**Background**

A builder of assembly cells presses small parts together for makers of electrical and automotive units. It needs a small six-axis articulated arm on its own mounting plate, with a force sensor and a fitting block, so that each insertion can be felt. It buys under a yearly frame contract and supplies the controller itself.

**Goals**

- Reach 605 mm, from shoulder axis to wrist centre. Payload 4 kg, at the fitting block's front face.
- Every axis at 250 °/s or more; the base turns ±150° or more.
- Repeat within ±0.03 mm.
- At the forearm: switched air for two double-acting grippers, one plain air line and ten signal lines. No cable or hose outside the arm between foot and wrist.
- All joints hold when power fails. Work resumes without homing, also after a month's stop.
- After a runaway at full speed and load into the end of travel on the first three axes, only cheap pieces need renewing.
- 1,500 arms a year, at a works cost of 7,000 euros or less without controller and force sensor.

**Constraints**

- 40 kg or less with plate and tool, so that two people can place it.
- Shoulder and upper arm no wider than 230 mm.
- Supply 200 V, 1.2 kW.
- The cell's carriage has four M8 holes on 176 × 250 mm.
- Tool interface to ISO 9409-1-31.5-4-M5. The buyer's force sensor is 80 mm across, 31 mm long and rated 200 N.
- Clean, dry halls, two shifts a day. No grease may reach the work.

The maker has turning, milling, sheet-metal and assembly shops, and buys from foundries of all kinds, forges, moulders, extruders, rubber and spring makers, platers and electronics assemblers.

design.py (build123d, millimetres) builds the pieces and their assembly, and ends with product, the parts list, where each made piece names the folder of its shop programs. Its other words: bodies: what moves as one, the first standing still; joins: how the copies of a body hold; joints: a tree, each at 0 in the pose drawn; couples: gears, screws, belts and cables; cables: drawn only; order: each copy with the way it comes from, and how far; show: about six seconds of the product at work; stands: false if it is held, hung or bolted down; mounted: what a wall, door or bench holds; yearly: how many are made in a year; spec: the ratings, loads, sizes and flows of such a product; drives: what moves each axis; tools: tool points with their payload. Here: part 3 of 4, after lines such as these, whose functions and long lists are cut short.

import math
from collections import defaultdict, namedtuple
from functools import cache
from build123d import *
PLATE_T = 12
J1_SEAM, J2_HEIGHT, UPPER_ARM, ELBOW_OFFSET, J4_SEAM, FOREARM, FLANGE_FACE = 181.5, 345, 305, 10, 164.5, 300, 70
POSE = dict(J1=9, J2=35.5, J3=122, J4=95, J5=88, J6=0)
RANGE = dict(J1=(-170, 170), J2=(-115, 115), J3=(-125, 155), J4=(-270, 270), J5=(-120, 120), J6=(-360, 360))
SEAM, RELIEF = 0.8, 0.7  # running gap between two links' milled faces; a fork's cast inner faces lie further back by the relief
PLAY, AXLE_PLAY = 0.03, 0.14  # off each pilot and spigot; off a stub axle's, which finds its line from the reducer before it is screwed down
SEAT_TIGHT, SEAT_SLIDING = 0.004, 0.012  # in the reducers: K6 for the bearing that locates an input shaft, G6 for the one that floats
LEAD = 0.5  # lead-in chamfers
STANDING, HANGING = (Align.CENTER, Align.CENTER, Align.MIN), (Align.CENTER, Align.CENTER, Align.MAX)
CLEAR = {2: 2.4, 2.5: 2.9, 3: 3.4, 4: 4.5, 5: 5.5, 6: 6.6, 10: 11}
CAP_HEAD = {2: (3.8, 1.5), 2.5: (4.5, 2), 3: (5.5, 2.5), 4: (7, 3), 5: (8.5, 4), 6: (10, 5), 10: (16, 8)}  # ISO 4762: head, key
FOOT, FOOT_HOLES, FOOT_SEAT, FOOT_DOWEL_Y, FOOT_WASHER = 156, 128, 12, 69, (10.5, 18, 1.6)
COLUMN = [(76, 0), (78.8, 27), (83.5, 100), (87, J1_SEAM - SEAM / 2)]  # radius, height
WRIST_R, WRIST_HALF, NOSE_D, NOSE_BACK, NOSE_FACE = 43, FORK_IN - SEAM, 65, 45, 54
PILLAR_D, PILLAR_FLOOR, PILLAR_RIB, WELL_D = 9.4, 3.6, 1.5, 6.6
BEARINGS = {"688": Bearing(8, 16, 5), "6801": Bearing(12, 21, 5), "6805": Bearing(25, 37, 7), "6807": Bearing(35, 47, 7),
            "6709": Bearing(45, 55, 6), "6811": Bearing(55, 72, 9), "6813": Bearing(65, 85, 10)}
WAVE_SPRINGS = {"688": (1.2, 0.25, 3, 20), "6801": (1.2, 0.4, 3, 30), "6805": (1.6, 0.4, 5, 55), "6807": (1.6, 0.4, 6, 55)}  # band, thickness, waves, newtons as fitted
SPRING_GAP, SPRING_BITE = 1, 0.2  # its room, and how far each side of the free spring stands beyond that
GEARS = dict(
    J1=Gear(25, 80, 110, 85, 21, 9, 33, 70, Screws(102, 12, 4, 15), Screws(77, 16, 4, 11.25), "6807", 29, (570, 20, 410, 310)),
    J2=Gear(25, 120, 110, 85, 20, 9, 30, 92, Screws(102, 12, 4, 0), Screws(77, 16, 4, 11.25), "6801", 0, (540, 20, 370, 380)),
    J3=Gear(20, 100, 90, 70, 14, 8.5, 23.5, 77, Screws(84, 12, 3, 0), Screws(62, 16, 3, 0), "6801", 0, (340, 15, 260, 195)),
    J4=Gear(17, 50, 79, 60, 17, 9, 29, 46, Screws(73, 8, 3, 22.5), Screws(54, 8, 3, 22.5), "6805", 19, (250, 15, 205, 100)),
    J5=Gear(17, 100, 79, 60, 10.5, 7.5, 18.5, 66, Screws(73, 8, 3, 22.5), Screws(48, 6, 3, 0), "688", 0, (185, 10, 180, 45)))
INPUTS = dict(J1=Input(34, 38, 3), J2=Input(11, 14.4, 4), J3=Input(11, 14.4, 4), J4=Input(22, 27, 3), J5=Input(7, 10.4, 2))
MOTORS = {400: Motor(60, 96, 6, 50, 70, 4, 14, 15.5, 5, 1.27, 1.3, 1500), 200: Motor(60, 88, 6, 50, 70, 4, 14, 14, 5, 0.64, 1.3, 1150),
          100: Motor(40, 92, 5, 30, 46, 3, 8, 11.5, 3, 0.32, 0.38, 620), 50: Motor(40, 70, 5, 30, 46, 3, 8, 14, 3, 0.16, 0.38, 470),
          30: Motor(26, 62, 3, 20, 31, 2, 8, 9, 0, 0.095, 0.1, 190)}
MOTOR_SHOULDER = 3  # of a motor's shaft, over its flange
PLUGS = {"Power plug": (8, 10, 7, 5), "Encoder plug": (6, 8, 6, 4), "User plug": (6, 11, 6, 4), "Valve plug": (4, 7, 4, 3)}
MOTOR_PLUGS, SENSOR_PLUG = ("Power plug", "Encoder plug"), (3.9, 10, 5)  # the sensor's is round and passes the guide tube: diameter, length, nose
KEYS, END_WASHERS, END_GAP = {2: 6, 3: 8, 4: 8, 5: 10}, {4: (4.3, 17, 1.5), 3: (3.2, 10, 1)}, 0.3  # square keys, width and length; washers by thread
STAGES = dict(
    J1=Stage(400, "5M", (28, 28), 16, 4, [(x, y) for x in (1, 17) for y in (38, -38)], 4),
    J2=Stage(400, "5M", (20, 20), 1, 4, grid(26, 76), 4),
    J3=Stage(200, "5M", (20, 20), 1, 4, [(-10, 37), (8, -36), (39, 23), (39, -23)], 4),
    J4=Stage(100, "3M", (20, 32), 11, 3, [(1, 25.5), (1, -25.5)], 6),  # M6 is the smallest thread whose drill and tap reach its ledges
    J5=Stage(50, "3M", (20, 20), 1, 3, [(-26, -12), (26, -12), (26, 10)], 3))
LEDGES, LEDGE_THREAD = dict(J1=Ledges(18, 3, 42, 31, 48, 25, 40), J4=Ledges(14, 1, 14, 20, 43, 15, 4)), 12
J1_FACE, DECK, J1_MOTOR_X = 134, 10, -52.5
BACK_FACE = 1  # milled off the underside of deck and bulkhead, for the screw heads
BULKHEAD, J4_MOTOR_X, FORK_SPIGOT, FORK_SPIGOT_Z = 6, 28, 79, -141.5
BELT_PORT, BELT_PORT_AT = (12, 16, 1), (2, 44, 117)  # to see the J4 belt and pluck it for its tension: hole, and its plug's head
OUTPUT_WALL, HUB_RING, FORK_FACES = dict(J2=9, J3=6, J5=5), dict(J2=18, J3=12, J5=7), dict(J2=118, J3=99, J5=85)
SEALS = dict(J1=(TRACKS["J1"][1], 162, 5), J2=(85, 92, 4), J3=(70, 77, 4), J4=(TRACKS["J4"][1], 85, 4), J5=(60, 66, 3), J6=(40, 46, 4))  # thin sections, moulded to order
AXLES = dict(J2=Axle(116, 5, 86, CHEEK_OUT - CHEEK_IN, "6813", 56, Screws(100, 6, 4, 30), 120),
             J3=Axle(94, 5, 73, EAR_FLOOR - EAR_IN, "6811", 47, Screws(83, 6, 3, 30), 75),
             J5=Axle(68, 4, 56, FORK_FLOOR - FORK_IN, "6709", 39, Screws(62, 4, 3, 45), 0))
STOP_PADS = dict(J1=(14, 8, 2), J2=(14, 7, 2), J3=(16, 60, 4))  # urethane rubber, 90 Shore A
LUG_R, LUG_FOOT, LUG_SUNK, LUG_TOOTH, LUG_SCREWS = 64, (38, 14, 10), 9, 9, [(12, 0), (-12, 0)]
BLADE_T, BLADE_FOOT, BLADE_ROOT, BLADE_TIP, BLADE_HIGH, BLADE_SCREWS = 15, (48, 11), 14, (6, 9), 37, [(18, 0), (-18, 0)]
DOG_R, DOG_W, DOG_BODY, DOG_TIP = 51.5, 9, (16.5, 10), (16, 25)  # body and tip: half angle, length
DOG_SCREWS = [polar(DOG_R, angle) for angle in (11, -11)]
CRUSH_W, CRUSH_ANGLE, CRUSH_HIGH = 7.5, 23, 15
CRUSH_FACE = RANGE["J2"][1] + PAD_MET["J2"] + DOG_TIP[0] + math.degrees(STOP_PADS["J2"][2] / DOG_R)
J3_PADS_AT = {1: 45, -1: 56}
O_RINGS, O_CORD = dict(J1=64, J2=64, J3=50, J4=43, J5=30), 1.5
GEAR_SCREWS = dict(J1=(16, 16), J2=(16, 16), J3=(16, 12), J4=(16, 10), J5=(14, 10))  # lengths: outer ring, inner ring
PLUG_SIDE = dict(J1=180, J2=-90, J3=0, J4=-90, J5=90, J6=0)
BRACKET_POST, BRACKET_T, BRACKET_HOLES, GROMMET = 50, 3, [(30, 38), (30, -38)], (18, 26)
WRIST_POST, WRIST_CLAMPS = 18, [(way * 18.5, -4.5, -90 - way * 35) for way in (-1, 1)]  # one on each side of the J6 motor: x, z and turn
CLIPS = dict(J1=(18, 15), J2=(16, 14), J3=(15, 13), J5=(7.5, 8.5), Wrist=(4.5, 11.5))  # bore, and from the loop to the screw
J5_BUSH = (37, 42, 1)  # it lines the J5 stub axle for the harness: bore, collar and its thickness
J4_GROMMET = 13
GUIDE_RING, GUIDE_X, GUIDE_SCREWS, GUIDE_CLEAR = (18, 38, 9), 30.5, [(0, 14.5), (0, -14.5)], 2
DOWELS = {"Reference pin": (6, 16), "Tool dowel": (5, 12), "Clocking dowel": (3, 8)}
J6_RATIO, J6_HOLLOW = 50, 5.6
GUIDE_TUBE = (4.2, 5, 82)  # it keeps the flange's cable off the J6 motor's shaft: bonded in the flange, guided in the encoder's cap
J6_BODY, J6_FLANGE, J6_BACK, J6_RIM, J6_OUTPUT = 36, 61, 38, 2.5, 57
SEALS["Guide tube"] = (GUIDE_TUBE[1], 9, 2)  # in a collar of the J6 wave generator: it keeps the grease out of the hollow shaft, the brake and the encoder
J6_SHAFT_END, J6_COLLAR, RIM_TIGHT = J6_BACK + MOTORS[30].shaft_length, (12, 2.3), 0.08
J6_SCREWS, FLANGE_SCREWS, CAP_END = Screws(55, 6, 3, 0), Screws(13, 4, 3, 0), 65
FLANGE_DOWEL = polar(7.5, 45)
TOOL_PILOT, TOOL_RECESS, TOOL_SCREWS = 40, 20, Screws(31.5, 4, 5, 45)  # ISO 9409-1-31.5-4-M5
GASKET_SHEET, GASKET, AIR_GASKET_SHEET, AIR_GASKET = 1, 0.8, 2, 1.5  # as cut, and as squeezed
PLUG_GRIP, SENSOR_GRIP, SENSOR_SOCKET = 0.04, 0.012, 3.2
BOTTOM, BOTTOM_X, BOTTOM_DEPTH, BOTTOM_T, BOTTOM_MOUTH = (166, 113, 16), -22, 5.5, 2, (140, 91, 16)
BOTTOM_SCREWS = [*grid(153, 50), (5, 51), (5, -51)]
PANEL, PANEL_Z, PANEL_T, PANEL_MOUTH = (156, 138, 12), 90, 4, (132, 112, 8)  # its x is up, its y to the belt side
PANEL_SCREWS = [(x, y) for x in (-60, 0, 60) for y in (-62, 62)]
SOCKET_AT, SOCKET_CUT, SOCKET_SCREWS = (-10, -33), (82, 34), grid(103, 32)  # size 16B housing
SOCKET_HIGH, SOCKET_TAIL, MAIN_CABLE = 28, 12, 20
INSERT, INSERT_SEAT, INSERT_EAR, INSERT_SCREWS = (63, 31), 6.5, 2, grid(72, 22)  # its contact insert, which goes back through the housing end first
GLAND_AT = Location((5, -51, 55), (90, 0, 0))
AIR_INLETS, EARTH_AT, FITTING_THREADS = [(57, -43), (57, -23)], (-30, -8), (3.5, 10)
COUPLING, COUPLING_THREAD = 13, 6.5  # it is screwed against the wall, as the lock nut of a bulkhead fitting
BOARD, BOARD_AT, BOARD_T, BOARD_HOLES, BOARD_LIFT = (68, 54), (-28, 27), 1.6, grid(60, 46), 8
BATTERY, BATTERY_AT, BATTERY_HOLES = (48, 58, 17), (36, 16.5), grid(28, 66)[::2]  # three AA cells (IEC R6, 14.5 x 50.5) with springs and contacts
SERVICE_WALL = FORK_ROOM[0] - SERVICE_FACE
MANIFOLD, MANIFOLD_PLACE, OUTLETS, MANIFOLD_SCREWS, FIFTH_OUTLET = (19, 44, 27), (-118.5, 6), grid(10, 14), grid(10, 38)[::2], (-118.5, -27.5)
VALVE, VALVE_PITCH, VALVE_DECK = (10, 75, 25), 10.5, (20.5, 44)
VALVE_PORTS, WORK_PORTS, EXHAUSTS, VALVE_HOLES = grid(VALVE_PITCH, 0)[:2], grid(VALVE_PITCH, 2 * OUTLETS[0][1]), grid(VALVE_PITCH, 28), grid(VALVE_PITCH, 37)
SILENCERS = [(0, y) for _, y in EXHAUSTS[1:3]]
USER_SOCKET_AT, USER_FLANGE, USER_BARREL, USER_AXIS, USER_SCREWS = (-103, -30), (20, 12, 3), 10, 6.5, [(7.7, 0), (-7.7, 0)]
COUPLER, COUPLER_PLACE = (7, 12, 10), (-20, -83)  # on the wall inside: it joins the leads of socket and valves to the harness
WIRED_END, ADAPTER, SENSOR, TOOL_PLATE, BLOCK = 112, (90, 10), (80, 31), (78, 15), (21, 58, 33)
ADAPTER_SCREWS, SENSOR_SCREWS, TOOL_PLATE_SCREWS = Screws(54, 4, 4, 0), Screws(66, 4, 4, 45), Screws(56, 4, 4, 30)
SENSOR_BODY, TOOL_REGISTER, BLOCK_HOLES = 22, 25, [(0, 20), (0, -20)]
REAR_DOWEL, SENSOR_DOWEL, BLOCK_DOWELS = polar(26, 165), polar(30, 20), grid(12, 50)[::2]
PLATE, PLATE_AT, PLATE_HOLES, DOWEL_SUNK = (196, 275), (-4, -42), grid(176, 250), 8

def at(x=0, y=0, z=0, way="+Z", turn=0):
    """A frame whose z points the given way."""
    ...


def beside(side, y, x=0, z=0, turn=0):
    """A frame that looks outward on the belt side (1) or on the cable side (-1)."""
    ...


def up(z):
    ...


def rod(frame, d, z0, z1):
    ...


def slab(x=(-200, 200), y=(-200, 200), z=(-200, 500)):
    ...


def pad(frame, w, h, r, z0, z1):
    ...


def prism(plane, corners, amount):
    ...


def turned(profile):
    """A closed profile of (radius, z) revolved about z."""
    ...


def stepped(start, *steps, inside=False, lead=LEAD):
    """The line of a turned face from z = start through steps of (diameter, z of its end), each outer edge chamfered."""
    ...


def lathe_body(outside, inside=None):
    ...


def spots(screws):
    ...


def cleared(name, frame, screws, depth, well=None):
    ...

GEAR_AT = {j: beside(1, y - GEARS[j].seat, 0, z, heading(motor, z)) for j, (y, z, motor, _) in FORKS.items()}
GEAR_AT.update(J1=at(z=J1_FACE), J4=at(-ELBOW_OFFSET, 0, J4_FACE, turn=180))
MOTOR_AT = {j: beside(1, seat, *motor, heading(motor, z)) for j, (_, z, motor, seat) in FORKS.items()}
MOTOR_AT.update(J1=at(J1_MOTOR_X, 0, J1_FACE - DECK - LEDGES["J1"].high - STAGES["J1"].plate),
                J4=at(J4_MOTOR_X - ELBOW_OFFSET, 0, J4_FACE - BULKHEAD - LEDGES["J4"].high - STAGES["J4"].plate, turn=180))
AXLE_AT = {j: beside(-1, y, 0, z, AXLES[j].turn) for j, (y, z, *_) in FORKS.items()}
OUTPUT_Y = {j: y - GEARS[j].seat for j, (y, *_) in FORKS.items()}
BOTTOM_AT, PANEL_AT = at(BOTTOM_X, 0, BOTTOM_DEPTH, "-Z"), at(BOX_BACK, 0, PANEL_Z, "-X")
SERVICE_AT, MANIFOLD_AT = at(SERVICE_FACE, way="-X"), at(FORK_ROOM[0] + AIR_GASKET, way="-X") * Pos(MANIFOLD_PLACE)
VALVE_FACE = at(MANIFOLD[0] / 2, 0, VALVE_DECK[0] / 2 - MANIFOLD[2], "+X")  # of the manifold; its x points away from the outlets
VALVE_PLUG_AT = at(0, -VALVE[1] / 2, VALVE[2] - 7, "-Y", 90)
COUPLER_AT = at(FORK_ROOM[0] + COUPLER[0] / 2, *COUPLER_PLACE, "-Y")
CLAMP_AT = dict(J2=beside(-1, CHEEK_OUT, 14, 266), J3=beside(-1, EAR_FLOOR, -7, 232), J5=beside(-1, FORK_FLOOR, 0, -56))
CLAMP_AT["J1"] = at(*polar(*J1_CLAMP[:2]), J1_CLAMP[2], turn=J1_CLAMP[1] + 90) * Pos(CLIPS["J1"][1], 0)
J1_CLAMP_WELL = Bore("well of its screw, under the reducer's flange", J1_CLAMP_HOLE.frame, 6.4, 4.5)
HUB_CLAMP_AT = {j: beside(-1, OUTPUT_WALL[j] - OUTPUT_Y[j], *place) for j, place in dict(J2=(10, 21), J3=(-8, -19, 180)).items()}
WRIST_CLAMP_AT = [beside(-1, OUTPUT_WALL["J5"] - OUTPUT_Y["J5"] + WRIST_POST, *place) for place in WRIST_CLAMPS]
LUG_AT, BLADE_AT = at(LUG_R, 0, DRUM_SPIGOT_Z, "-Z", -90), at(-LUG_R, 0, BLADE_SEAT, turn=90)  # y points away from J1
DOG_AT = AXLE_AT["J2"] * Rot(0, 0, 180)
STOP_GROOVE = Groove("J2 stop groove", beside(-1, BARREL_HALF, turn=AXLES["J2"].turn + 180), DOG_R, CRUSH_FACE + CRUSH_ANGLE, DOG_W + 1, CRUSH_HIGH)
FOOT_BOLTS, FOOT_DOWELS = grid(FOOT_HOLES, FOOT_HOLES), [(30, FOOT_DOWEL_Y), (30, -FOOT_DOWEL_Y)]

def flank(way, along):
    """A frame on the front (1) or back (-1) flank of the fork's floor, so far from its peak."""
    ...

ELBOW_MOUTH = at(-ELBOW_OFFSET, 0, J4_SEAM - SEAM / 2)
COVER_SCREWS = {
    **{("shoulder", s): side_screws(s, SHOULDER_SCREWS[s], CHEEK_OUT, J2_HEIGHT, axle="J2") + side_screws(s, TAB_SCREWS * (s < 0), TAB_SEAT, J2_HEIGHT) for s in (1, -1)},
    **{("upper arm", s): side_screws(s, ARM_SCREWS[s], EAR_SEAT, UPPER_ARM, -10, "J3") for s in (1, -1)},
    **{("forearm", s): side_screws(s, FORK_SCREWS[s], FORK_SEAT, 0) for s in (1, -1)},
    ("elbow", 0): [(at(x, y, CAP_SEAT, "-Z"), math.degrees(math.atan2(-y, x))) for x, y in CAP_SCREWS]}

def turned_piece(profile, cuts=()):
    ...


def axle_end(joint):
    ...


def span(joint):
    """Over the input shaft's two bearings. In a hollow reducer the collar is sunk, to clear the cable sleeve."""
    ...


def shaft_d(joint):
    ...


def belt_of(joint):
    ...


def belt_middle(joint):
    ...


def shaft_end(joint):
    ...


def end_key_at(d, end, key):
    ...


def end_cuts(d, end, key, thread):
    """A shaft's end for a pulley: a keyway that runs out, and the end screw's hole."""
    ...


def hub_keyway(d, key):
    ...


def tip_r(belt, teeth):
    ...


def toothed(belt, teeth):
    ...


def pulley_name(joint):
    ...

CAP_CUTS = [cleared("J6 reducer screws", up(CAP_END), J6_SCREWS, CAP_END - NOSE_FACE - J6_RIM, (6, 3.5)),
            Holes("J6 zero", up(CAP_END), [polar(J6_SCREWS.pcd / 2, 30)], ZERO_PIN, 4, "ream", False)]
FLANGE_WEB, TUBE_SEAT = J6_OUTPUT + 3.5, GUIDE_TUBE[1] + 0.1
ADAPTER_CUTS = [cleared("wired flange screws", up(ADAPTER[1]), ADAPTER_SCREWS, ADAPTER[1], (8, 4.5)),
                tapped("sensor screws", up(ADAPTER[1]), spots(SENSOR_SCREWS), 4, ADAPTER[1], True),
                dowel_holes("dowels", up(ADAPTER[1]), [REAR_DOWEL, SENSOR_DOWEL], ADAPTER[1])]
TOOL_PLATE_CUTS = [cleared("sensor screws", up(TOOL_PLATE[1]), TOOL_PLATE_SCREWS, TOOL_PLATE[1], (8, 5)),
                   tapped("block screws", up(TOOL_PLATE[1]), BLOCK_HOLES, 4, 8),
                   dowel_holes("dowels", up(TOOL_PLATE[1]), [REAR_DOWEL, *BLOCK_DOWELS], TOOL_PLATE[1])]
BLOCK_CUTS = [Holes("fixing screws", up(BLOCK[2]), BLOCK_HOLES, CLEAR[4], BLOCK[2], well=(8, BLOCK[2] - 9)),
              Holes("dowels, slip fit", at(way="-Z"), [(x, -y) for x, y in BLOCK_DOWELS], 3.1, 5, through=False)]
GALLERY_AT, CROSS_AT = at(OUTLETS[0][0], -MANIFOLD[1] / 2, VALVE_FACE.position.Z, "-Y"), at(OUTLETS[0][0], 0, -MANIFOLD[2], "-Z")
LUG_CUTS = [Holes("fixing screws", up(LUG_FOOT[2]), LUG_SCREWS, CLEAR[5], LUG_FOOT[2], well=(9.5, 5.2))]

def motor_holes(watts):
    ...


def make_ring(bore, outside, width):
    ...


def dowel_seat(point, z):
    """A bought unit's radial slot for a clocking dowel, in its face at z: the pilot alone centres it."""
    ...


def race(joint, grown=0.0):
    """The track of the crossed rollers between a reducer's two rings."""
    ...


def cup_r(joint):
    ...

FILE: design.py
def make_circular_spline(joint):
    gear, bearing = GEARS[joint], BEARINGS[GEARS[joint].bearing]
    r, seat, top, floor = (gear.inner - PLAY) / 2, (bearing.outside + SEAT_SLIDING) / 2, gear.seat + gear.flange - 2.3, bearing.width + SPRING_GAP
    wall, ledge = floor + 0.6, bearing.outside / 2 - WAVE_SPRINGS[gear.bearing][0] - 0.2
    with BuildPart() as part:
        add(turned([(seat, 0), (r - LEAD, 0), (r, LEAD), (r, top), (cup_r(joint), top), (cup_r(joint), wall), (ledge, wall), (ledge, floor), (seat, floor)]))
        add([race(joint), make_ring(O_RINGS[joint] - 0.5, O_RINGS[joint] + 2 * O_CORD + 0.7, 0.8 * O_CORD)], mode=Mode.SUBTRACT)
        add([rod(at(*p), gear.inner_screws.thread, 0, 2 * gear.inner_screws.thread + 1) for p in spots(gear.inner_screws)], mode=Mode.SUBTRACT)
    return part.part


def make_crossed_rollers(joint):
    with BuildPart() as part:
        add(race(joint))
    return part.part


J5_COVER_HOLE = GEAR_AT["J5"].inverse() * COVER_SCREWS["forearm", 1][0][0]


def make_flexspline(joint):
    """The thin cup, with the crossed roller bearing's outer ring and the end plate that it is clamped between."""
    gear, bearing = GEARS[joint], BEARINGS[GEARS[joint].bearing]
    back, bore, seat, cup = gear.seat + gear.flange, gear.inner / 2 + 0.02, (bearing.outside - SEAT_TIGHT) / 2, cup_r(joint) - 0.05
    pilot, floor, mouth = (gear.pilot - PLAY) / 2, span(joint) - bearing.width, bearing.width + SPRING_GAP + 1
    hub, spigot = (pilot, []) if gear.hollow else (seat + 5, [(pilot, gear.seat - 2), (pilot, gear.seat)])
    with BuildPart() as part:
        add(turned([(bore, gear.seat - 2 * bool(spigot)), *spigot, (gear.outer / 2, gear.seat), (gear.outer / 2, back), (hub, back), (hub, gear.length), (seat, gear.length),
                    (seat, floor), (seat - 1.2, floor), (seat - 1.2, floor - 0.6), (seat + 2.5, floor - 0.6), (seat + 2.5, back - 2), (cup - 0.6, back - 2),
                    (cup - 0.6, mouth), (cup, mouth), (cup, back - 2), (bore, back - 2)]))
        add(race(joint, 0.05), mode=Mode.SUBTRACT)
        add([rod(at(*p), CLEAR[gear.outer_screws.thread], gear.seat, back) for p in spots(gear.outer_screws)], mode=Mode.SUBTRACT)
        if joint == "J5":
            add(rod(J5_COVER_HOLE, 3, -gear.flange, 0), mode=Mode.SUBTRACT)
    return part.part


def make_wave_generator(joint):
    bearing, r = BEARINGS[GEARS[joint].bearing], cup_r(joint) - 0.7
    with BuildPart() as part:
        with BuildSketch(Plane.XY.offset(bearing.width + 1 + (0 if GEARS[joint].hollow else SPRING_GAP))):
            Ellipse(r, r - 0.6)
        extrude(amount=span(joint) - 2 * bearing.width - SPRING_GAP - 2)
        add(rod(at(), bearing.bore + 0.3 * (bearing.outside - bearing.bore), bearing.width, span(joint) - bearing.width))  # between the inner rings
        Hole(bearing.bore / 2)
        add(hub_keyway(bearing.bore, INPUTS[joint].key), mode=Mode.SUBTRACT)
    return part.part


def make_j6_circular_spline():
    body, rim, pilot = (J6_BODY - PLAY) / 2, (J6_FLANGE - PLAY) / 2, MOTORS[30].pilot / 2
    with BuildPart() as part:
        add(turned([(pilot, J6_BACK), (body, J6_BACK), (body, NOSE_FACE), (rim, NOSE_FACE), (rim, NOSE_FACE + J6_RIM), (15, NOSE_FACE + J6_RIM), (15, 55.5), (16.5, 54),
                    (15, 52.5), (15, 50), (13.5, 50), (13.5, J6_BACK + 2.5), (pilot, J6_BACK + 2.5)]))
        add([rod(at(*p), CLEAR[3], NOSE_FACE, CAP_END) for p in spots(J6_SCREWS)] + [rod(at(*p), 2, J6_BACK, J6_BACK + 6) for p in motor_holes(30)], mode=Mode.SUBTRACT)
    return part.part


def make_j6_flexspline():
    with BuildPart() as part:
        add(turned([(4, J6_OUTPUT), (4, 50.2), (12.9, 50.2), (12.9, J6_BACK + 3), (13.45, J6_BACK + 3), (13.45, 50.2), (14.96, 50.2), (14.96, 52.5), (16.46, 54),
                    (14.96, 55.5), (14.96, J6_OUTPUT)]))
        add([*[rod(at(*p), 3, 50, J6_OUTPUT) for p in spots(FLANGE_SCREWS)], dowel_seat(FLANGE_DOWEL, J6_OUTPUT)], mode=Mode.SUBTRACT)
    return part.part


def make_j6_wave_generator():
    shaft = MOTORS[30].shaft
    with BuildPart() as part:
        with BuildSketch(Plane.XY.offset(J6_BACK + 3.5)):
            Ellipse(12.85, 12.5)
            Circle(shaft / 2, mode=Mode.SUBTRACT)
            with Locations((shaft / 2, 0)):
                Rectangle(1, shaft)
        extrude(amount=5.5)
        add(up(J6_SHAFT_END) * make_ring(SEALS["Guide tube"][1] - RIM_TIGHT, *J6_COLLAR))
    return part.part


def motor_lengths(watts):
    """Radius of the case, and where stator, brake and encoder end."""
    motor = MOTORS[watts]
    return motor.frame / 2 - 0.5, -round(0.6 * motor.length), -round(0.82 * motor.length), -motor.length

def make_stator(watts):
    motor, (r, end, *_) = MOTORS[watts], motor_lengths(watts)
    with BuildPart() as part:
        with BuildSketch():
            RectangleRounded(motor.frame, motor.frame, motor.frame / 6 if watts > 30 else 1.5)
            with Locations(*motor_holes(watts)):
                Circle(CLEAR[motor.thread] / 2, mode=Mode.SUBTRACT)
        extrude(amount=-motor.flange)
        Cylinder(r, -end, align=HANGING)
        Cylinder((motor.pilot - PLAY) / 2, 2.5, align=STANDING)
        add([rod(at(), 0.56 * motor.frame + 0.6, end + 4, -8), rod(at(), motor.shaft + 0.06, end, -8), rod(at(), motor.shaft + 2.06, -8, 3)], mode=Mode.SUBTRACT)
    return part.part


def make_rotor(watts):
    """Shaft, magnets, brake disc and code disc."""
    motor, (r, stator, brake, end) = MOTORS[watts], motor_lengths(watts)
    with BuildPart() as part:
        add([rod(at(), motor.shaft, brake - 3, motor.shaft_length), rod(at(), motor.shaft + 2, -9, MOTOR_SHOULDER), rod(at(), 0.56 * motor.frame, stator + 4.1, -8.1),
             rod(at(), 1.5 * r, stator - 3, stator - 1), rod(at(), 1.2 * r, brake - 1.5, brake - 0.7)])
        if motor.key:
            add([s for cut in end_cuts(motor.shaft, motor.shaft_length, motor.key, motor.thread) for s in cut.solids()], mode=Mode.SUBTRACT)
        else:  # a flat for the wave generator, and hollow for the guide tube
            add([slab((motor.shaft / 2 - 0.5, 20), z=(MOTOR_SHOULDER, 30)), rod(at(), J6_HOLLOW, end, 30)], mode=Mode.SUBTRACT)
    return part.part


def make_brake(watts):
    r, stator, brake, _ = motor_lengths(watts)
    bore = MOTORS[watts].shaft / 2 + 0.5
    with BuildPart() as part:
        add(turned([(bore, brake), (r, brake), (r, stator - LEAD), (r - LEAD, stator), (0.8 * r, stator), (0.8 * r, stator - 3.1), (bore, stator - 3.1)]))
    return part.part


def plug_at(watts, plug):
    """The sockets lie side by side on a flat of the encoder's cap; on the small J6 motor, on two opposite flats."""
    r, _, _, end = motor_lengths(watts)
    way = 1 if plug == "Power plug" else -1
    if watts == 30:
        return Rot(0, 0, 90 - 90 * way) * at(-0.8 * r, 0, end + 4.5, "-X")
    return at(-0.55 * r, (way if watts > 100 else -way) * (PLUGS[plug][1] / 2 + 1), end + 5, "-X")


def make_encoder(watts):
    r, _, brake, end = motor_lengths(watts)
    with BuildPart() as part:
        add(lathe_body(stepped(end, (2 * r, brake), lead=0.8)))
        add([rod(at(), 1.3 * r, brake - 2, brake), rod(at(), MOTORS[watts].shaft + 1, end + 6, brake)], mode=Mode.SUBTRACT)
        for plug in MOTOR_PLUGS:
            add([plug_at(watts, plug) * cut for cut in (slab(x=(-10, 4.5), z=(0, 30)), make_plug(plug, 0))], mode=Mode.SUBTRACT)
        if watts == 30:  # the guide tube's bush, with a bell mouth for the cable
            bush = GUIDE_TUBE[1] / 2 + 0.05
            add(turned([(0, end - 1), (bush + 3, end - 1), (bush + 3, end), (bush, end, 2), (bush, brake), (0, brake)]), mode=Mode.SUBTRACT)
    return part.part


def make_plug(plug, grip=PLUG_GRIP):
    high, wide, long, nose = PLUGS[plug]
    with BuildPart() as part:
        Box(high - 1.5 + grip, wide - 1.5 + grip, nose, align=HANGING)
        chamfer(part.edges().filter_by(Axis.Z)[0], 1)  # keyed
        add(pad(at(), high, wide, 1, 0, long))
    return part.part


def belt_level(joint):
    """The belt's middle, over the motor's flange."""
    along = -belt_middle(joint) if GEARS[joint].hollow else span(joint) + belt_middle(joint)
    return (MOTOR_AT[joint].inverse() * GEAR_AT[joint] * up(along)).position.Z


def make_motor_pulley(joint):
    stage, belt, level = STAGES[joint], belt_of(joint), up(belt_level(joint))
    motor, half, flange = MOTORS[stage.watts], (belt.width + 1) / 2, 2 * (tip_r(belt, stage.teeth[0]) + belt.thickness)
    with BuildPart() as part:
        extrude(level * toothed(belt, stage.teeth[0]), half, both=True)
        add([rod(level, flange, half, half + 1), rod(level, flange, -half - 0.8, -half), rod(at(), motor.shaft + 2 * motor.key, MOTOR_SHOULDER, belt_level(joint))])
        Hole(motor.shaft / 2)
        add([hub_keyway(motor.shaft, motor.key), rod(at(), END_WASHERS[belt.end_screw][1] + 1, motor.shaft_length + END_GAP, 40)], mode=Mode.SUBTRACT)
    return part.part


def centres(joint):
    return (MOTOR_AT[joint].inverse() * GEAR_AT[joint]).position.X


def make_belt(joint):
    # only its back, without the teeth that lie in the pulleys' grooves
    belt, apart = belt_of(joint), centres(joint)
    small, large = (tip_r(belt, n) for n in STAGES[joint].teeth)
    lean = 90 + math.degrees(math.asin((large - small) / apart))
    with BuildPart() as part:
        for more, mode in ((belt.thickness, Mode.ADD), (0, Mode.SUBTRACT)):
            with BuildSketch():
                with BuildLine():
                    a, b = CenterArc((0, 0), small + more, lean, 360 - 2 * lean), CenterArc((apart, 0), large + more, -lean, 2 * lean)
                    Line(a @ 1, b @ 0)
                    Line(b @ 1, a @ 0)
                make_face()
            extrude(amount=belt.width / 2, both=True, mode=mode)
    return part.part


def make_post(thread, length, stud):
    with BuildPart() as part:
        with BuildSketch():
            RegularPolygon(CAP_HEAD[thread][0] / 2, 6, major_radius=False)
        extrude(amount=length)
        Cylinder(thread / 2, stud, align=HANGING)
        add(rod(at(), thread, length - 2 * thread, length), mode=Mode.SUBTRACT)
    return part.part


def make_harness_clamp(bore, offset):
    loop = at(-offset, 0, bore / 2 + 1.5, "+Y")
    with BuildPart() as part:
        add([rod(loop, bore + 3, -5, 5), slab((-offset, 4), (-5, 5), (0, 1.5))])
        add([rod(loop, bore, -6, 6), rod(at(), CLEAR[3], 0, 2)], mode=Mode.SUBTRACT)
    return part.part


def make_ratchet_clamp():
    with BuildPart() as part:
        add([make_harness_clamp(*CLIPS["J1"]), rod(at(), 7, 0, 4.5)])  # with the boss of its threaded insert
        Hole(1.5)
    return part.part


def make_air_fitting(thread_length):
    with BuildPart() as part:
        with BuildSketch():
            RegularPolygon(4, 6, major_radius=False)
        extrude(amount=3)
        add([rod(at(), 7.5, 3, 6), rod(at(), 5, -thread_length, 0)])
        add([rod(at(), 2.5, -thread_length, 6), rod(at(), 4, 1, 6)], mode=Mode.SUBTRACT)
    return part.part


def make_silencer():
    with BuildPart() as part:
        add(lathe_body(stepped(-FITTING_THREADS[0], (5, 0), (7.5, 3), lead=0.3)))
        Hole(2.5 / 2)
    return part.part


def make_air_coupling():
    with BuildPart() as part:
        with BuildSketch():
            RegularPolygon(4, 6, major_radius=False)
        extrude(amount=8)
        add(rod(at(), 7.5, 8, COUPLING))
        add([rod(at(), 5, 0, COUPLING_THREAD), rod(at(), 2.5, COUPLING_THREAD, 8), rod(at(), 4, 8, COUPLING)], mode=Mode.SUBTRACT)
    return part.part


def make_harness_grommet():
    with BuildPart() as part:
        add(lathe_body(stepped(-BRACKET_T - 3, (GROMMET[1] + 0.6, 0), (GROMMET[1] + 6, 2)), stepped(-BRACKET_T - 3, (GROMMET[0], 2), inside=True)))
    return part.part


def make_j4_grommet():
    seat = GEARS["J4"].hollow - 3
    with BuildPart() as part:
        add(lathe_body(stepped(-8, (seat + 0.08, 0), (seat + 3, 1), lead=0.3), stepped(-8, (J4_GROMMET, 1), inside=True, lead=1)))
    return part.part


def make_j5_bush():
    (bore, collar, thick), axle = J5_BUSH, AXLES["J5"]
    end = axle_end("J5") - axle.thick - 0.5
    return turned_piece((stepped(end, (axle.bore + 0.08, 0), (collar, thick), lead=0.4), stepped(end, (bore, thick), inside=True, lead=0.4)))


def make_belt_port_plug():
    hole, head, thick = BELT_PORT
    return turned_piece([stepped(-3, (hole + 0.08, 0), (head, thick), lead=0.3)])


def make_valve():
    with BuildPart() as part:
        Box(*VALVE, align=STANDING)
        with Locations(*[(0, y) for _, y in VALVE_HOLES[1:3]]):
            Hole(CLEAR[2] / 2)
        add(VALVE_PLUG_AT * make_plug("Valve plug", 0), mode=Mode.SUBTRACT)
    return part.part


def make_user_socket():
    (long, wide, thick), barrel = USER_FLANGE, at(z=USER_AXIS, way="-Y")
    with BuildPart() as part:
        add([pad(at(), long, wide, 3, 0, thick), rod(at(), USER_BARREL - 2, 0, USER_AXIS)])
        add(barrel * turned([(0, -5), (USER_BARREL / 2, -5, 4.5), (USER_BARREL / 2, 8), (0, 8)]))
        add(barrel * lathe_body(stepped(8, (8, 9), (USER_BARREL, 15))))  # its neck and cap
        with Locations(*USER_SCREWS):
            Hole(CLEAR[2] / 2)
    return part.part


def make_coupler():
    with BuildPart() as part:
        Box(*COUPLER, align=HANGING)
        add(make_plug("User plug", 0), mode=Mode.SUBTRACT)
    return part.part


def make_sensor_plug():
    d, long, nose = SENSOR_PLUG
    return turned_piece([stepped(nose - long, (d, 0), (SENSOR_SOCKET + SENSOR_GRIP, nose), lead=0.2)])


def make_main_socket():
    with BuildPart() as part:
        add([pad(at(), 113, 43, 4, 0, 4), pad(at(), 93, 43, 5, 4, SOCKET_HIGH)])
        add([pad(at(), 80, 32, 3, INSERT_SEAT, SOCKET_HIGH), pad(at(), INSERT[0] + 1, INSERT[1] + 1, 3, 0, INSERT_SEAT)], mode=Mode.SUBTRACT)
        add([rod(at(*p), CLEAR[4], 0, 4) for p in SOCKET_SCREWS] + [rod(at(*p), 3, 0, INSERT_SEAT) for p in INSERT_SCREWS], mode=Mode.SUBTRACT)
    return part.part


def make_socket_insert():
    with BuildPart() as part:
        add([pad(at(), *INSERT, 3, -SOCKET_TAIL, 12), pad(at(), 79.5, INSERT[1], 3, INSERT_SEAT, INSERT_SEAT + INSERT_EAR)])
        with Locations(*INSERT_SCREWS):
            Hole(CLEAR[3] / 2)
    return part.part


def make_main_plug():
    with BuildPart() as part:
        add(pad(at(), 93, 43, 8, SOCKET_HIGH, SOCKET_HIGH + 56))
        fillet(part.edges().group_by(Axis.Z)[-1], 6)
        add([pad(at(), 80 + PLUG_GRIP, 32 + PLUG_GRIP, 3, 12, SOCKET_HIGH), rod(GLAND_AT, 42, -32, 0)])
        add(rod(GLAND_AT, 32, -12, 0), mode=Mode.SUBTRACT)
    return part.part


def make_gland():
    with BuildPart() as part:
        with BuildSketch():
            RegularPolygon(22, 6, major_radius=False)
        extrude(amount=25)
        add(lathe_body(stepped(0, (52, 25), lead=4.5)), mode=Mode.INTERSECT)
        Cylinder(16, 10, align=HANGING)
        Hole(MAIN_CABLE / 2)
    return part.part


def make_battery():
    with BuildPart() as part:
        add([pad(at(), *BATTERY[:2], 3, 0, BATTERY[2]), *[pad(at(x, y - math.copysign(4, y), turn=90), 15, 7, 4, 0, 3) for x, y in BATTERY_HOLES]])
        with Locations(*BATTERY_HOLES):
            Hole(CLEAR[3] / 2)
    return part.part


def make_earth_lug():
    with BuildPart() as part:
        add([rod(at(), 9, 0, 2), slab((-13, 0), (-2.5, 2.5), (0, 2))])
        Hole(CLEAR[4] / 2)
    return part.part


def make_wired_flange():
    with BuildPart() as part:
        for way, tip, z in ((1, 92, 108), (-1, 78, 97)):  # the two connector hoods
            add(prism(Plane.XZ.offset(-14), [(0, 76), (way * 30, 79), (way * tip, z, 9), (way * 30, WIRED_END - 1), (0, WIRED_END - 1)], 28))
        fillet([e for e in part.edges() if abs(abs(e.center().Y) - 14) < 0.01 and abs(e.center().X) > 1], 4)
        add(lathe_body(stepped(CAP_END + 1, (NOSE_D, 78), (NOSE_D - 3, 80), (NOSE_D, WIRED_END), lead=1)))
        add(pad(at(NOSE_D / 2, 0, 73.5, "+X"), 8, 14, 2, -3, 2))  # the raised pad behind the long hood
        add(up(CAP_END) * make_ring(TOOL_RECESS - PLAY, TOOL_PILOT + 1, FLANGE_FACE - CAP_END), mode=Mode.SUBTRACT)
        add([rod(at(), TOOL_REGISTER, WIRED_END - 2.5, WIRED_END), rod(at(TOOL_SCREWS.pcd / 2), 5.06, FLANGE_FACE, FLANGE_FACE + 6)], mode=Mode.SUBTRACT)
        add([rod(at(), 8, CAP_END, FLANGE_FACE), rod(at(), SENSOR_SOCKET, CAP_END, FLANGE_FACE + SENSOR_PLUG[2]), dowel_seat(REAR_DOWEL, WIRED_END)], mode=Mode.SUBTRACT)
        add(cleared("", up(WIRED_END), TOOL_SCREWS, WIRED_END - FLANGE_FACE, (9.5, WIRED_END - FLANGE_FACE - 5)).solids(), mode=Mode.SUBTRACT)
        add([rod(at(*p), 4, WIRED_END - 9, WIRED_END) for p in spots(ADAPTER_SCREWS)], mode=Mode.SUBTRACT)
    return part.part


def make_force_sensor():
    with BuildPart() as part:
        add(lathe_body(stepped(-2, (TOOL_REGISTER - PLAY, 0), (SENSOR[0], SENSOR_BODY))))
        add(cleared("", up(SENSOR_BODY), SENSOR_SCREWS, SENSOR_BODY, (8, SENSOR_BODY - 8)).solids() + [dowel_seat(SENSOR_DOWEL, 0)], mode=Mode.SUBTRACT)
    return part.part


def make_sensing_flange():
    with BuildPart() as part:
        add(lathe_body(stepped(SENSOR_BODY, SENSOR)))
        add([rod(at(*p), 8, 0, 40) for p in spots(SENSOR_SCREWS)] + [rod(at(*p), 4, SENSOR[1] - 8, 40) for p in spots(TOOL_PLATE_SCREWS)], mode=Mode.SUBTRACT)
        add([rod(at(), TOOL_REGISTER, SENSOR[1] - 2.5, 40), dowel_seat(REAR_DOWEL, SENSOR[1])], mode=Mode.SUBTRACT)
    return part.part


CHAIN = [("J1", "shoulder", (0, 0, 0), (0, 0, 1)), ("J2", "upper arm", (0, 0, J2_HEIGHT), (0, 1, 0)), ("J3", "elbow", (0, 0, UPPER_ARM), (0, 1, 0)),
         ("J4", "forearm", (-ELBOW_OFFSET, 0, FOREARM), (0, 0, 1)), ("J5", "wrist", (0, 0, 0), (0, 1, 0)), ("J6", "flange", (0, 0, 0), (0, 0, 1))]
LINK, STRAIGHT, ENDS = {"base": at(z=PLATE_T, turn=-90)}, {"base": Vector()}, {}
for joint_, link_, shift_, axis_ in CHAIN:
    ENDS[joint_] = (list(LINK)[-1], link_)
    STRAIGHT[link_] = STRAIGHT[ENDS[joint_][0]] + Vector(shift_)
    LINK[link_] = LINK[ENDS[joint_][0]] * Pos(shift_) * Rot(*(POSE[joint_] * a for a in axis_))


# ================================================================ assembly, step by step
PLACES, BODIES, JOINS, ORDER, JOINTS, COUPLES, MOTOR_OF = defaultdict(list), defaultdict(list, base=[]), [], [], [], [], {}


def numbers(vector, digits=5):
    return [round(v, digits) + 0.0 for v in vector]


def out_of(frame, way=1):
    return numbers(Plane(frame).z_dir * way)


def put(steps, way, travel, *items):
    """One step: each item is a piece, its body and its place. Gives the copies' names."""
    names = []
    for piece, body, place in items:
        PLACES[piece].append(place)
        names.append(f"{piece}-{len(PLACES[piece])}")
        BODIES[body].append(names[-1])
    steps.append({"put": names, **({"from": way, "travel": travel} if way else {})})
    return names if len(names) > 1 else names[0]


def fit(steps, piece, body, place, travel=20, way=1, onto=None):
    """One piece, along its own z; onto is what it is pressed on or into."""
    name = put(steps, out_of(place, way) if steps else None, travel, (piece, body, place))
    if onto:
        JOINS.append([name, onto, "press"])
    return name


def mount(steps, name, group, way, travel):
    ORDER.append({"group": name, "steps": group})
    steps.append({"put": ["@" + name], "from": way, "travel": travel})


def screw(steps, thread, length, body, frame, points=((0, 0),), kind="Cap screw"):
    # These go in with medium thread locker, air threads with sealant; those of the reducers are class 12.9.
    return put(steps, out_of(frame), length + 2, *[(f"{kind} M{thread}x{length}", body, frame * Pos(*p)) for p in points])


def flipped(frame, z=0):
    return frame * at(z=z, way="-Z")


def bearing(steps, name, place, way, shaft, housing, travel=20):
    """shaft and housing: a body, and the copy that the ring is pressed on or in; None where the ring slides."""
    rings = put(steps, out_of(place, way), travel, (f"Bearing {name} inner ring", shaft[0], place), (f"Bearing {name} outer ring", housing[0], place))
    JOINS.extend([copy, seat, "press"] for copy, (_, seat) in zip(rings, (shaft, housing)) if seat)


def hinge(name, on, moves, frame, **more):
    JOINTS.append({"name": name, "type": "hinge", "on": on, "moves": moves, "at": numbers(frame.position), "axis": out_of(frame), **more})


def axis(joint, frame):
    hinge(joint, *ENDS[joint], frame, range=[limit - POSE[joint] for limit in RANGE[joint]])


def keyed_pulley(steps, joint, piece, body, place, shaft, d, end, key):
    """Key, pulley, washer and end screw, on a shaft of diameter d that ends so far along its frame."""
    thread, seat = belt_of(joint).end_screw, shaft * up(end + END_GAP)
    fit(steps, f"Key {key}", body, shaft * end_key_at(d, end, key), 6)
    pulley = fit(steps, piece, body, place, 30)
    fit(steps, f"End washer {thread}", body, seat)
    screw(steps, thread, 2 * thread + 2, body, seat * up(END_WASHERS[thread][2]), kind="Button screw")
    return pulley


def dowels(frame, points, way):
    """Clocking dowels, half of each on either side of the frame, and the way that they come from."""
    return [("Clocking dowel", frame * Pos(*p, -DOWELS["Clocking dowel"][1] / 2), way) for p in points]


def doweled(steps, piece, place, pins):
    """The piece gets its dowels on the bench, on an anvil: no press force passes the J6 bearing or the force sensor."""
    group = []
    name = fit(group, piece, "flange", place)
    for pin, seat, way in pins:
        fit(group, pin, "flange", seat, way=way, onto=name)
    mount(steps, piece.lower(), group, out_of(place), 20)


def reducer(joint, inner, outer):
    """A reducer with its input shaft, bearings, pulley and O-ring. inner and outer: the body and frame of each ring."""
    gear, steps, shaft_steps, body = GEARS[joint], [], [], f"{joint} input"
    frame = flipped(inner[1], span(joint)) if gear.hollow else outer[1]
    # The unit lies on a ring anvil under the flexspline's flange, with the circular spline free in it: no press force passes the crossed rollers.
    cup, spline, _, wave = put(steps, None, 0, (f"{joint} flexspline", *outer), (f"{joint} circular spline", *inner), (f"{joint} crossed roller bearing", *inner),
                               (f"{joint} wave generator", body, frame))
    first, last = ((outer[0], cup), (inner[0], None))[::1 if gear.hollow else -1]
    fit(steps, f"Wave spring {gear.bearing}", inner[0], inner[1] * up(BEARINGS[gear.bearing].width), way=-1)
    shaft = fit(shaft_steps, f"{joint} input shaft", body, frame)
    bearing(shaft_steps, gear.bearing, frame, 1, (body, shaft), first, 70)
    fit(shaft_steps, f"Key {INPUTS[joint].key}", body, frame * at(shaft_d(joint) / 2, 0, span(joint) / 2, "+X"))
    mount(steps, f"{joint} shaft", shaft_steps, out_of(frame, -1), 70)
    bearing(steps, gear.bearing, frame * up(span(joint) - BEARINGS[gear.bearing].width), 1, (body, shaft), last, 40)
    if gear.hollow:
        pulley = fit(steps, pulley_name(joint), body, frame * up(span(joint)), 35, onto=shaft)
    else:
        steps.insert(1, steps.pop())  # this bearing is pressed into the flexspline first; the shaft follows, against a tube anvil on the inner ring
        pulley = keyed_pulley(steps, joint, pulley_name(joint), body, frame * up(span(joint)), frame, INPUTS[joint].stub, shaft_end(joint), INPUTS[joint].key)
    fit(steps, f"O-ring {O_RINGS[joint]}", inner[0], inner[1] * up(0.4 * O_CORD), 35, -1)
    hinge(body, ENDS[joint][0], body, inner[1] * up(span(joint) / 2))
    COUPLES.append({"follows": body, "drive": joint, "ratio": -gear.ratio if gear.hollow else gear.ratio + 1, "between": [wave, cup if gear.hollow else spline], "unit": True})
    return steps, pulley


def servo(steps, joint, watts, frame):
    link, name = ENDS[joint][0], f"Motor {watts} W"
    stator, rotor, _, encoder = put(steps, out_of(frame, -1) if steps else None, 20, (f"{name} stator", link, frame), (f"{name} rotor", f"{joint} rotor", frame),
                            (f"{name} brake", link, frame), (f"{name} encoder", link, frame))
    hinge(f"{joint} rotor", link, f"{joint} rotor", frame)
    MOTOR_OF[joint] = (stator, rotor, encoder, watts, frame)
    return rotor


def plug_in(steps, joint, way_out=()):
    *_, encoder, watts, frame = MOTOR_OF[joint]
    for plug in MOTOR_PLUGS:
        place = frame * plug_at(watts, plug)
        name = fit(steps, plug, ENDS[joint][0], place, onto=encoder)  # it latches, and pulls off by hand
        if way_out:
            steps[-1] = {"put": [name], "path": [out_of(place, 8), *way_out]}


def belt_drive(steps, joint, driven):
    """The motor gets its plate, pulley and belt on the bench. As it goes in, the slack belt slides over the reducer's flangeless pulley."""
    stage, link, group, on_ledges = STAGES[joint], ENDS[joint][0], [], joint in LEDGES
    motor, frame = MOTORS[stage.watts], LINK[link] * MOTOR_AT[joint]
    case, length = frame * Rot(0, 0, PLUG_SIDE[joint]), 2 * motor.thread + 2
    servo(group, joint, stage.watts, case)
    fit(group, f"{joint} motor plate", link, frame, 30)
    screw(group, motor.thread, length, link, flipped(frame, -motor.flange), motor_holes(stage.watts), "Button screw")
    if joint == "J4":
        guide = flipped(frame * Pos(GUIDE_X, 0))
        fit(group, "J4 cable guide", link, guide, motor.length + 5)
        screw(group, 3, 12, link, guide * up(GUIDE_RING[2]), GUIDE_SCREWS)
    plug_in(group, joint)
    pulley = keyed_pulley(group, joint, f"{joint} motor pulley", f"{joint} rotor", case, case, motor.shaft, motor.shaft_length, motor.key)
    belt = put(group, None, 0, (f"{joint} belt", link, frame * up(belt_level(joint))))
    group[-1]["in_place"] = "wound"
    mount(steps, f"{joint} motor", group, out_of(frame, -1 if on_ledges else 1), 180)
    if joint == "J4":  # it enters nearer the middle, between the bosses of the elbow cap
        steps[-1] = {"put": steps[-1]["put"], "path": [out_of(frame, -70), out_of(frame * at(way="+X"), 8), out_of(frame, -110)]}
    screw(steps, stage.screw, LEDGE_THREAD if on_ledges else length, link, flipped(frame) if on_ledges else frame * up(stage.plate), stage.slots)
    COUPLES.append({"follows": f"{joint} rotor", "drive": f"{joint} input", "between": [pulley, driven], "belt": belt})


def fork_joint(steps, joint, fork):
    """The reducer goes in from the belt side, and its output is screwed through the opposite bore."""
    (parent, child), gear = ENDS[joint], GEARS[joint]
    outer, inner = LINK[parent] * GEAR_AT[joint], LINK[child] * beside(1, OUTPUT_Y[joint])
    axis(joint, inner)
    fit(steps, f"{joint} lip seal", parent, outer * up(gear.seat - 2.5), onto=fork)
    group, pulley = reducer(joint, (child, inner), (parent, outer))
    mount(steps, f"{joint} reducer", group, out_of(outer), 50)
    outer_length, inner_length = GEAR_SCREWS[joint]
    screw(steps, gear.outer_screws.thread, outer_length, parent, outer * up(gear.seat + gear.flange), spots(gear.outer_screws))
    screw(steps, gear.inner_screws.thread, inner_length, child, flipped(inner, -OUTPUT_WALL[joint]), spots(gear.inner_screws))
    belt_drive(steps, joint, pulley)


def support(steps, joint):
    """The stub axle closes the bore on the cable side. Its bearing floats in the hub."""
    (parent, child), axle, group = ENDS[joint], AXLES[joint], []
    stub, clamp = LINK[parent] * AXLE_AT[joint], LINK[parent] * CLAMP_AT[joint]
    name = fit(group, f"{joint} stub axle", parent, stub)
    bearing(group, axle.bearing, stub * up(axle_end(joint)), -1, (parent, name), (child, None))
    if joint == "J2":
        fit(group, "J2 stop dog", parent, LINK[parent] * DOG_AT, 30, -1)
        screw(group, 5, 12, parent, LINK[parent] * DOG_AT * up(axle.thick), DOG_SCREWS)
    mount(steps, f"{joint} support", group, out_of(stub), 40)
    screw(steps, axle.screws.thread, 4 + 2 * axle.screws.thread, parent, stub * up(axle.thick), spots(axle.screws))
    fit(steps, f"{joint} harness clamp", parent, clamp)
    screw(steps, 3, 8, parent, clamp * up(1.5))


def hub_clamp(steps, joint, way_out):
    link = ENDS[joint][1]
    clamp = LINK[link] * HUB_CLAMP_AT[joint]
    put(steps, None, 0, (f"{joint} harness clamp", link, clamp))
    steps[-1]["path"] = [out_of(clamp, 5), *way_out]
    screw(steps, 3, 6, link, clamp * up(1.5), kind="Button screw")


def stop_pad(steps, joint, link, place, onto):
    JOINS.append([fit(steps, f"{joint} stop pad", link, LINK[link] * place), onto, "glue"])


def stop_lug(steps):
    floor = LINK["shoulder"] * LUG_AT * up(-LUG_SUNK)
    fit(steps, "J1 stop lug", "shoulder", floor, 40)
    screw(steps, 5, 12, "shoulder", floor * up(LUG_FOOT[2] - LUG_CUTS[0].well[1]), LUG_SCREWS)


def stop_blade(steps):
    group, seat = [], LINK["base"] * BLADE_AT
    blade = fit(group, "J1 stop blade", "base", seat * at(y=BLADE_T / 2, way="-Y"))
    for turn in (0, 180):
        stop_pad(group, "J1", "base", BLADE_AT * Rot(0, 0, turn) * at(BLADE_TIP[0] / 2, 0, BLADE_HIGH - BLADE_TIP[1] + STOP_PADS["J1"][1] / 2, "+X", 90), blade)
    mount(steps, "J1 stop", group, out_of(seat), 50)
    screw(steps, 6, 20, "base", seat * up(BLADE_FOOT[1]), BLADE_SCREWS)


def padded_upper_arm():
    steps, groove = [], LINK["upper arm"] * STOP_GROOVE.frame
    arm = fit(steps, "Upper arm", "upper arm", LINK["upper arm"])
    for way, along in J3_PADS_AT.items():
        group, middle = [], STOP_GROOVE.frame * at(z=-CRUSH_HIGH / 2, way="+Z" if way > 0 else "-Z", turn=CRUSH_FACE)
        block = fit(group, "J2 crush block", "upper arm", LINK["upper arm"] * middle * up(-CRUSH_HIGH / 2))
        stop_pad(group, "J2", "upper arm", middle * at(DOG_R, way="-Y", turn=90), block)
        mount(steps, f"J2 stop {'ahead' if way > 0 else 'behind'}", group, out_of(groove), 20)
        JOINS.append([block, arm, "glue"])
        stop_pad(steps, "J3", "upper arm", flank(way, along), arm)
    return steps


def hollow_joint(steps, joint, housing, carried, hub):
    """The reducer is screwed to the link that it turns; both go into the housing and are screwed from behind."""
    (parent, child), gear = ENDS[joint], GEARS[joint]
    inner = LINK[parent] * GEAR_AT[joint]
    outer = LINK[child] * up((LINK[child].inverse() * inner).position.Z)
    mouth, wall = (up(COLUMN[-1][1]), DECK) if joint == "J1" else (ELBOW_MOUTH, BULKHEAD)
    axis(joint, inner * up(gear.seat))
    seam = (LINK[child].inverse() * LINK[parent] * mouth).position.Z + SEAM
    fit(carried, f"{joint} wear sleeve", child, flipped(LINK[child], seam), 30, onto=hub)
    group = []
    sleeve = fit(group, f"{joint} cable sleeve", child, outer * up(gear.length), onto=hub)
    if joint == "J4":
        fit(group, "J4 grommet", child, outer * up(gear.length + 2), onto=sleeve)
    mount(carried, f"{joint} sleeve", group, out_of(outer, -1), 20)
    group, pulley = reducer(joint, (parent, inner), (child, outer))
    mount(carried, f"{joint} reducer", group, out_of(outer, -1), 70)
    outer_length, inner_length = GEAR_SCREWS[joint]
    screw(carried, gear.outer_screws.thread, outer_length, child, flipped(outer, gear.seat), spots(gear.outer_screws))
    fit(steps, f"{joint} lip seal", parent, LINK[parent] * mouth * up(-0.5), onto=housing)
    mount(steps, child, carried, out_of(inner), 100)
    screw(steps, gear.inner_screws.thread, inner_length, parent, flipped(inner, BACK_FACE - wall), spots(gear.inner_screws))
    belt_drive(steps, joint, pulley)

def build_forearm():
    steps, valves, unit, frame, wrist, flange = [], [], [], LINK["forearm"], LINK["wrist"], LINK["flange"]
    fit(steps, "Forearm", "forearm", frame)
    manifold, face = frame * MANIFOLD_AT, frame * SERVICE_AT
    deck, ports, socket = manifold * VALVE_FACE * up(GASKET), face * Pos(MANIFOLD_PLACE), face * Pos(USER_SOCKET_AT)
    mouth = frame * beside(-1, 0)
    fit(valves, "Valve manifold", "forearm", manifold)
    fit(valves, "Air fitting", "forearm", manifold * GALLERY_AT)
    fit(valves, "Set screw M3x3", "forearm", manifold * CROSS_AT)
    fit(valves, "Manifold gasket", "forearm", manifold)
    fit(valves, "Valve gasket", "forearm", manifold * VALVE_FACE)
    for p in VALVE_PORTS:
        fit(valves, "Valve plug", "forearm", deck * Pos(p) * VALVE_PLUG_AT, onto=fit(valves, "Solenoid valve", "forearm", deck * Pos(p)))
    screw(valves, 2, 30, "forearm", deck * up(VALVE[2]), VALVE_HOLES)
    mount(steps, "valves", valves, out_of(mouth), 90)
    steps[-1] = {"put": steps[-1]["put"], "path": [out_of(mouth, 7), out_of(face, -10), out_of(mouth, 80)]}  # round the boss of a cover screw
    screw(steps, 3, 10, "forearm", ports, MANIFOLD_SCREWS)
    put(steps, out_of(face), 15, *[("Silencer", "forearm", ports * Pos(*p)) for p in SILENCERS])
    put(steps, out_of(face), 15, *[("Bulkhead air fitting", "forearm", place) for place in [*[ports * Pos(p) for p in OUTLETS], face * Pos(FIFTH_OUTLET)]])
    put(steps, None, 0, ("Air coupling", "forearm", flipped(face * Pos(FIFTH_OUTLET), -SERVICE_WALL)))
    steps[-1]["path"] = [out_of(face, -8), out_of(mouth, 40)]
    fit(steps, "User socket", "forearm", socket)
    screw(steps, 2, 8, "forearm", socket * up(USER_FLANGE[2]), USER_SCREWS)
    coupler = put(steps, None, 0, ("User coupler", "forearm", frame * COUPLER_AT))
    steps[-1]["path"] = [out_of(face, -0.5), out_of(mouth, 40)]
    JOINS.append([coupler, "Forearm-1", "glue"])
    fit(steps, "User plug", "forearm", frame * COUPLER_AT, 30, onto=coupler)
    fit(steps, "Wrist body", "wrist", wrist, 100)
    fork_joint(steps, "J5", "Forearm-1")
    axis("J6", wrist * up(NOSE_FACE))
    _, cup, wave, seal = put(unit, None, 0, ("J6 circular spline", "wrist", wrist), ("J6 flexspline", "flange", flange), ("J6 wave generator", "J6 rotor", wrist * Rot(0, 0, PLUG_SIDE["J6"])),
                             ("Guide tube lip seal", "J6 rotor", flipped(wrist, J6_SHAFT_END)))
    JOINS.append([seal, wave, "press"])
    JOINS.append([wave, servo(unit, "J6", 30, wrist * at(z=J6_BACK, turn=PLUG_SIDE["J6"])), "press"])  # pressed on the shaft's flat
    COUPLES.append({"follows": "J6 rotor", "drive": "J6", "ratio": -J6_RATIO, "between": [wave, cup], "unit": True})
    screw(unit, 2, 8, "wrist", flipped(wrist, J6_BACK - MOTORS[30].flange), motor_holes(30))
    mount(steps, "J6 unit", unit, out_of(wrist), 90)
    plug_in(steps, "J6", [out_of(wrist, 19.5), out_of(wrist * beside(-1, 0), 60)])
    for way, clamp in zip((-1, 1), (wrist * place for place in WRIST_CLAMP_AT)):
        fit(steps, f"Post M3x{WRIST_POST}", "wrist", clamp * up(-WRIST_POST), 60)
        put(steps, None, 0, ("Wrist harness clamp", "wrist", clamp))
        steps[-1] |= {"turn": {"at": numbers(clamp.position), "axis": out_of(clamp), "angle": 25 * way},  # it swings into place on its post
                      "path": [out_of(wrist * Rot(0, 0, -30 * way) * beside(-1, 0), 3.5), out_of(clamp, 50)]}
        screw(steps, 3, 6, "wrist", clamp * up(1.5), kind="Button screw")
    support(steps, "J5")
    fit(steps, "J5 cable bush", "forearm", frame * AXLE_AT["J5"] * up(AXLES["J5"].thick), onto="J5 stub axle-1")
    fit(steps, "Wrist cap", "wrist", wrist)
    screw(steps, 3, 14, "wrist", wrist * up(CAP_END - CAP_CUTS[0].well[1]), spots(J6_SCREWS))
    fit(steps, "J6 lip seal", "wrist", wrist * up(CAP_END - 0.5), onto="Wrist cap-1")
    tool_dowel = ("Tool dowel", flange * Pos(TOOL_SCREWS.pcd / 2, 0, FLANGE_FACE - 7), 1)
    doweled(steps, "Tool flange", flange, [*dowels(flange * up(J6_OUTPUT - 0.5), [FLANGE_DOWEL], -1), tool_dowel])
    JOINS.append([fit(steps, "J6 guide tube", "flange", flange * up(FLANGE_WEB - GUIDE_TUBE[2]), 100), "Tool flange-1", "glue"])
    screw(steps, 3, 8, "flange", flange * up(FLANGE_WEB), spots(FLANGE_SCREWS))
    return steps


PANEL_FRAME = LINK["base"] * PANEL_AT * up(GASKET)
SOCKET_FRAME = PANEL_FRAME * Pos(*SOCKET_AT, PANEL_T)
BOARD_FRAME = flipped(PANEL_FRAME * Pos(*BOARD_AT), -BOARD_LIFT)
BATTERY_FRAME, EARTH_FRAME = (flipped(PANEL_FRAME * Pos(*p)) for p in (BATTERY_AT, EARTH_AT))


def build_panel():
    steps = []
    fit(steps, "Connector plate", "base", PANEL_FRAME)
    fit(steps, "Main socket", "base", SOCKET_FRAME)
    screw(steps, 4, 8, "base", SOCKET_FRAME * up(4), SOCKET_SCREWS)
    fit(steps, "Main socket insert", "base", SOCKET_FRAME, 45)
    screw(steps, 3, 8, "base", SOCKET_FRAME * up(INSERT_SEAT + INSERT_EAR), INSERT_SCREWS)
    put(steps, out_of(PANEL_FRAME), 15, *[("Bulkhead air fitting", "base", PANEL_FRAME * Pos(*p, PANEL_T)) for p in AIR_INLETS])
    put(steps, out_of(PANEL_FRAME, -1), 10, *[("Air coupling", "base", flipped(PANEL_FRAME * Pos(*p))) for p in AIR_INLETS])
    fit(steps, "Earth lug", "base", EARTH_FRAME)
    screw(steps, 4, 6, "base", EARTH_FRAME * up(2), kind="Earth screw")
    put(steps, out_of(BOARD_FRAME), 10, *[(f"Post M3x{BOARD_LIFT}", "base", BOARD_FRAME * Pos(*p, -BOARD_LIFT)) for p in BOARD_HOLES])
    fit(steps, "Junction board", "base", BOARD_FRAME)
    screw(steps, 3, 6, "base", BOARD_FRAME * up(BOARD_T), BOARD_HOLES, "Button screw")
    fit(steps, "Encoder battery", "base", BATTERY_FRAME)
    screw(steps, 3, 6, "base", BATTERY_FRAME * up(3), BATTERY_HOLES, "Button screw")
    return steps


def build_tool(steps):
    flange = LINK["flange"]
    adapter = flange * up(WIRED_END)
    sensor = adapter * up(ADAPTER[1])
    disc = sensor * up(SENSOR[1])
    block = disc * up(TOOL_PLATE[1])
    wired = []
    fit(wired, "Sensor plug", "flange", flange * up(FLANGE_FACE), way=-1, onto=fit(wired, "Wired flange", "flange", flange))
    mount(steps, "wired flange", wired, out_of(flange), 20)
    screw(steps, 5, 12, "flange", flange * up(FLANGE_FACE + 5), spots(TOOL_SCREWS))
    doweled(steps, "Sensor adapter", adapter, dowels(adapter, [REAR_DOWEL], -1) + dowels(sensor, [SENSOR_DOWEL], 1))
    screw(steps, 4, 12, "flange", sensor * up(-ADAPTER_CUTS[0].well[1]), spots(ADAPTER_SCREWS))
    put(steps, out_of(sensor), 20, ("Force sensor", "flange", sensor), ("Force sensor flange", "flange", sensor))
    screw(steps, 4, 16, "flange", sensor * up(8), spots(SENSOR_SCREWS))
    doweled(steps, "Tool plate", disc, dowels(disc, [REAR_DOWEL], -1) + dowels(block, BLOCK_DOWELS, 1))
    screw(steps, 4, 16, "flange", block * up(-TOOL_PLATE_CUTS[0].well[1]), spots(TOOL_PLATE_SCREWS))
    fit(steps, "Fitting block", "flange", block)
    screw(steps, 4, 16, "flange", block * up(BLOCK[2] - BLOCK_CUTS[0].well[1]), BLOCK_HOLES)


def build():
    steps, stand, clamp, base = [], [], [], LINK["base"]
    fit(steps, "Base", "base", base)
    shoulder = []
    fit(shoulder, "Shoulder", "shoulder", LINK["shoulder"])
    stop_lug(shoulder)
    seat = LINK["shoulder"] * CLAMP_AT["J1"]
    put(shoulder, None, 0, ("J1 harness clamp", "shoulder", seat))
    shoulder[-1]["path"] = [out_of(seat, 32), out_of(LINK["shoulder"] * beside(-1, 0), 90)]  # through the window in the cable side's cheek
    screw(shoulder, 3, 16, "shoulder", LINK["shoulder"] * J1_CLAMP_WELL.frame * up(-J1_CLAMP_WELL.depth))
    stop_blade(steps)
    hollow_joint(steps, "J1", "Base-1", shoulder, "Shoulder-1")
    bracket = base * up(J1_FACE - DECK - BRACKET_POST)
    put(steps, out_of(base, -1), 10, *[(f"Post M4x{BRACKET_POST}", "base", flipped(bracket * Pos(*p), BRACKET_POST)) for p in BRACKET_HOLES])
    fit(clamp, "Harness grommet", "base", bracket, onto=fit(clamp, "Harness bracket", "base", bracket * up(-BRACKET_T)))
    mount(steps, "harness anchor", clamp, out_of(base, -1), 120)
    screw(steps, 4, 10, "base", flipped(bracket, -BRACKET_T), BRACKET_HOLES)
    arm, elbow = LINK["upper arm"], LINK["elbow"]
    mount(steps, "upper arm", padded_upper_arm(), out_of(arm), 140)
    fork_joint(steps, "J2", "Shoulder-1")
    hub_clamp(steps, "J2", [out_of(arm * beside(-1, 0), 100)])
    support(steps, "J2")
    put(steps, out_of(arm * Rot(0, 30, 0)), 130, ("Elbow housing", "elbow", elbow))
    fork_joint(steps, "J3", "Upper arm-1")
    support(steps, "J3")
    hollow_joint(steps, "J4", "Elbow housing-1", build_forearm(), "Forearm-1")
    hub_clamp(steps, "J3", [out_of(elbow, -40)])
    fit(steps, "Belt port plug", "elbow", elbow * at(*BELT_PORT_AT, "+Y"), onto="Elbow housing-1")
    bottom = base * BOTTOM_AT
    fit(steps, "Connector gasket", "base", base * PANEL_AT)
    mount(steps, "connector panel", build_panel(), out_of(PANEL_FRAME), 40)
    screw(steps, 4, 12, "base", PANEL_FRAME * up(PANEL_T), PANEL_SCREWS, "Button screw")
    fit(steps, "Bottom gasket", "base", bottom)
    fit(steps, "Bottom plate", "base", bottom * up(GASKET))
    screw(steps, 4, 10, "base", bottom * up(GASKET + BOTTOM_T), BOTTOM_SCREWS, "Button screw")
    for (link, side), screws in COVER_SCREWS.items():
        name = f"{link.capitalize()} {('cap', 'belt cover', 'cable cover')[side]}"
        way = out_of(LINK[link] * screws[0][0])
        put(steps, way, 40, (name, link, LINK[link]))
        put(steps, way, 30, *[("Cover screw", link, LINK[link] * frame * up(PILLAR_FLOOR)) for frame, _ in screws])  # dry: liquid locker crazes PC-ABS
    fit(stand, "Mounting plate", "base", base * up(-PLATE_T))
    for name, (x, y) in zip(("Reference pin", "Diamond pin"), FOOT_DOWELS):
        fit(stand, name, "base", base * Pos(x, -y, -DOWEL_SUNK), onto="Mounting plate-1")
    mount(steps, "stand", stand, [0, 0, -1], 20)
    for x, y in FOOT_BOLTS:  # they come in from the side, under the column
        for piece, z in (("Foot washer", FOOT_SEAT), ("Cap screw M10x25", FOOT_SEAT + FOOT_WASHER[2])):
            put(steps, None, 0, (piece, "base", base * Pos(x, y, z)))
            steps[-1]["path"] = [[0, 0, 34], [math.copysign(60, y), 0, 0]]
    fit(steps, "Main plug", "base", SOCKET_FRAME, 30, onto="Main socket-1")  # the housing's two levers lock it
    fit(steps, "Cable gland", "base", SOCKET_FRAME * GLAND_AT)
    build_tool(steps)
    ORDER.extend(steps)
    JOINTS.sort(key=lambda j: j["name"])


build()
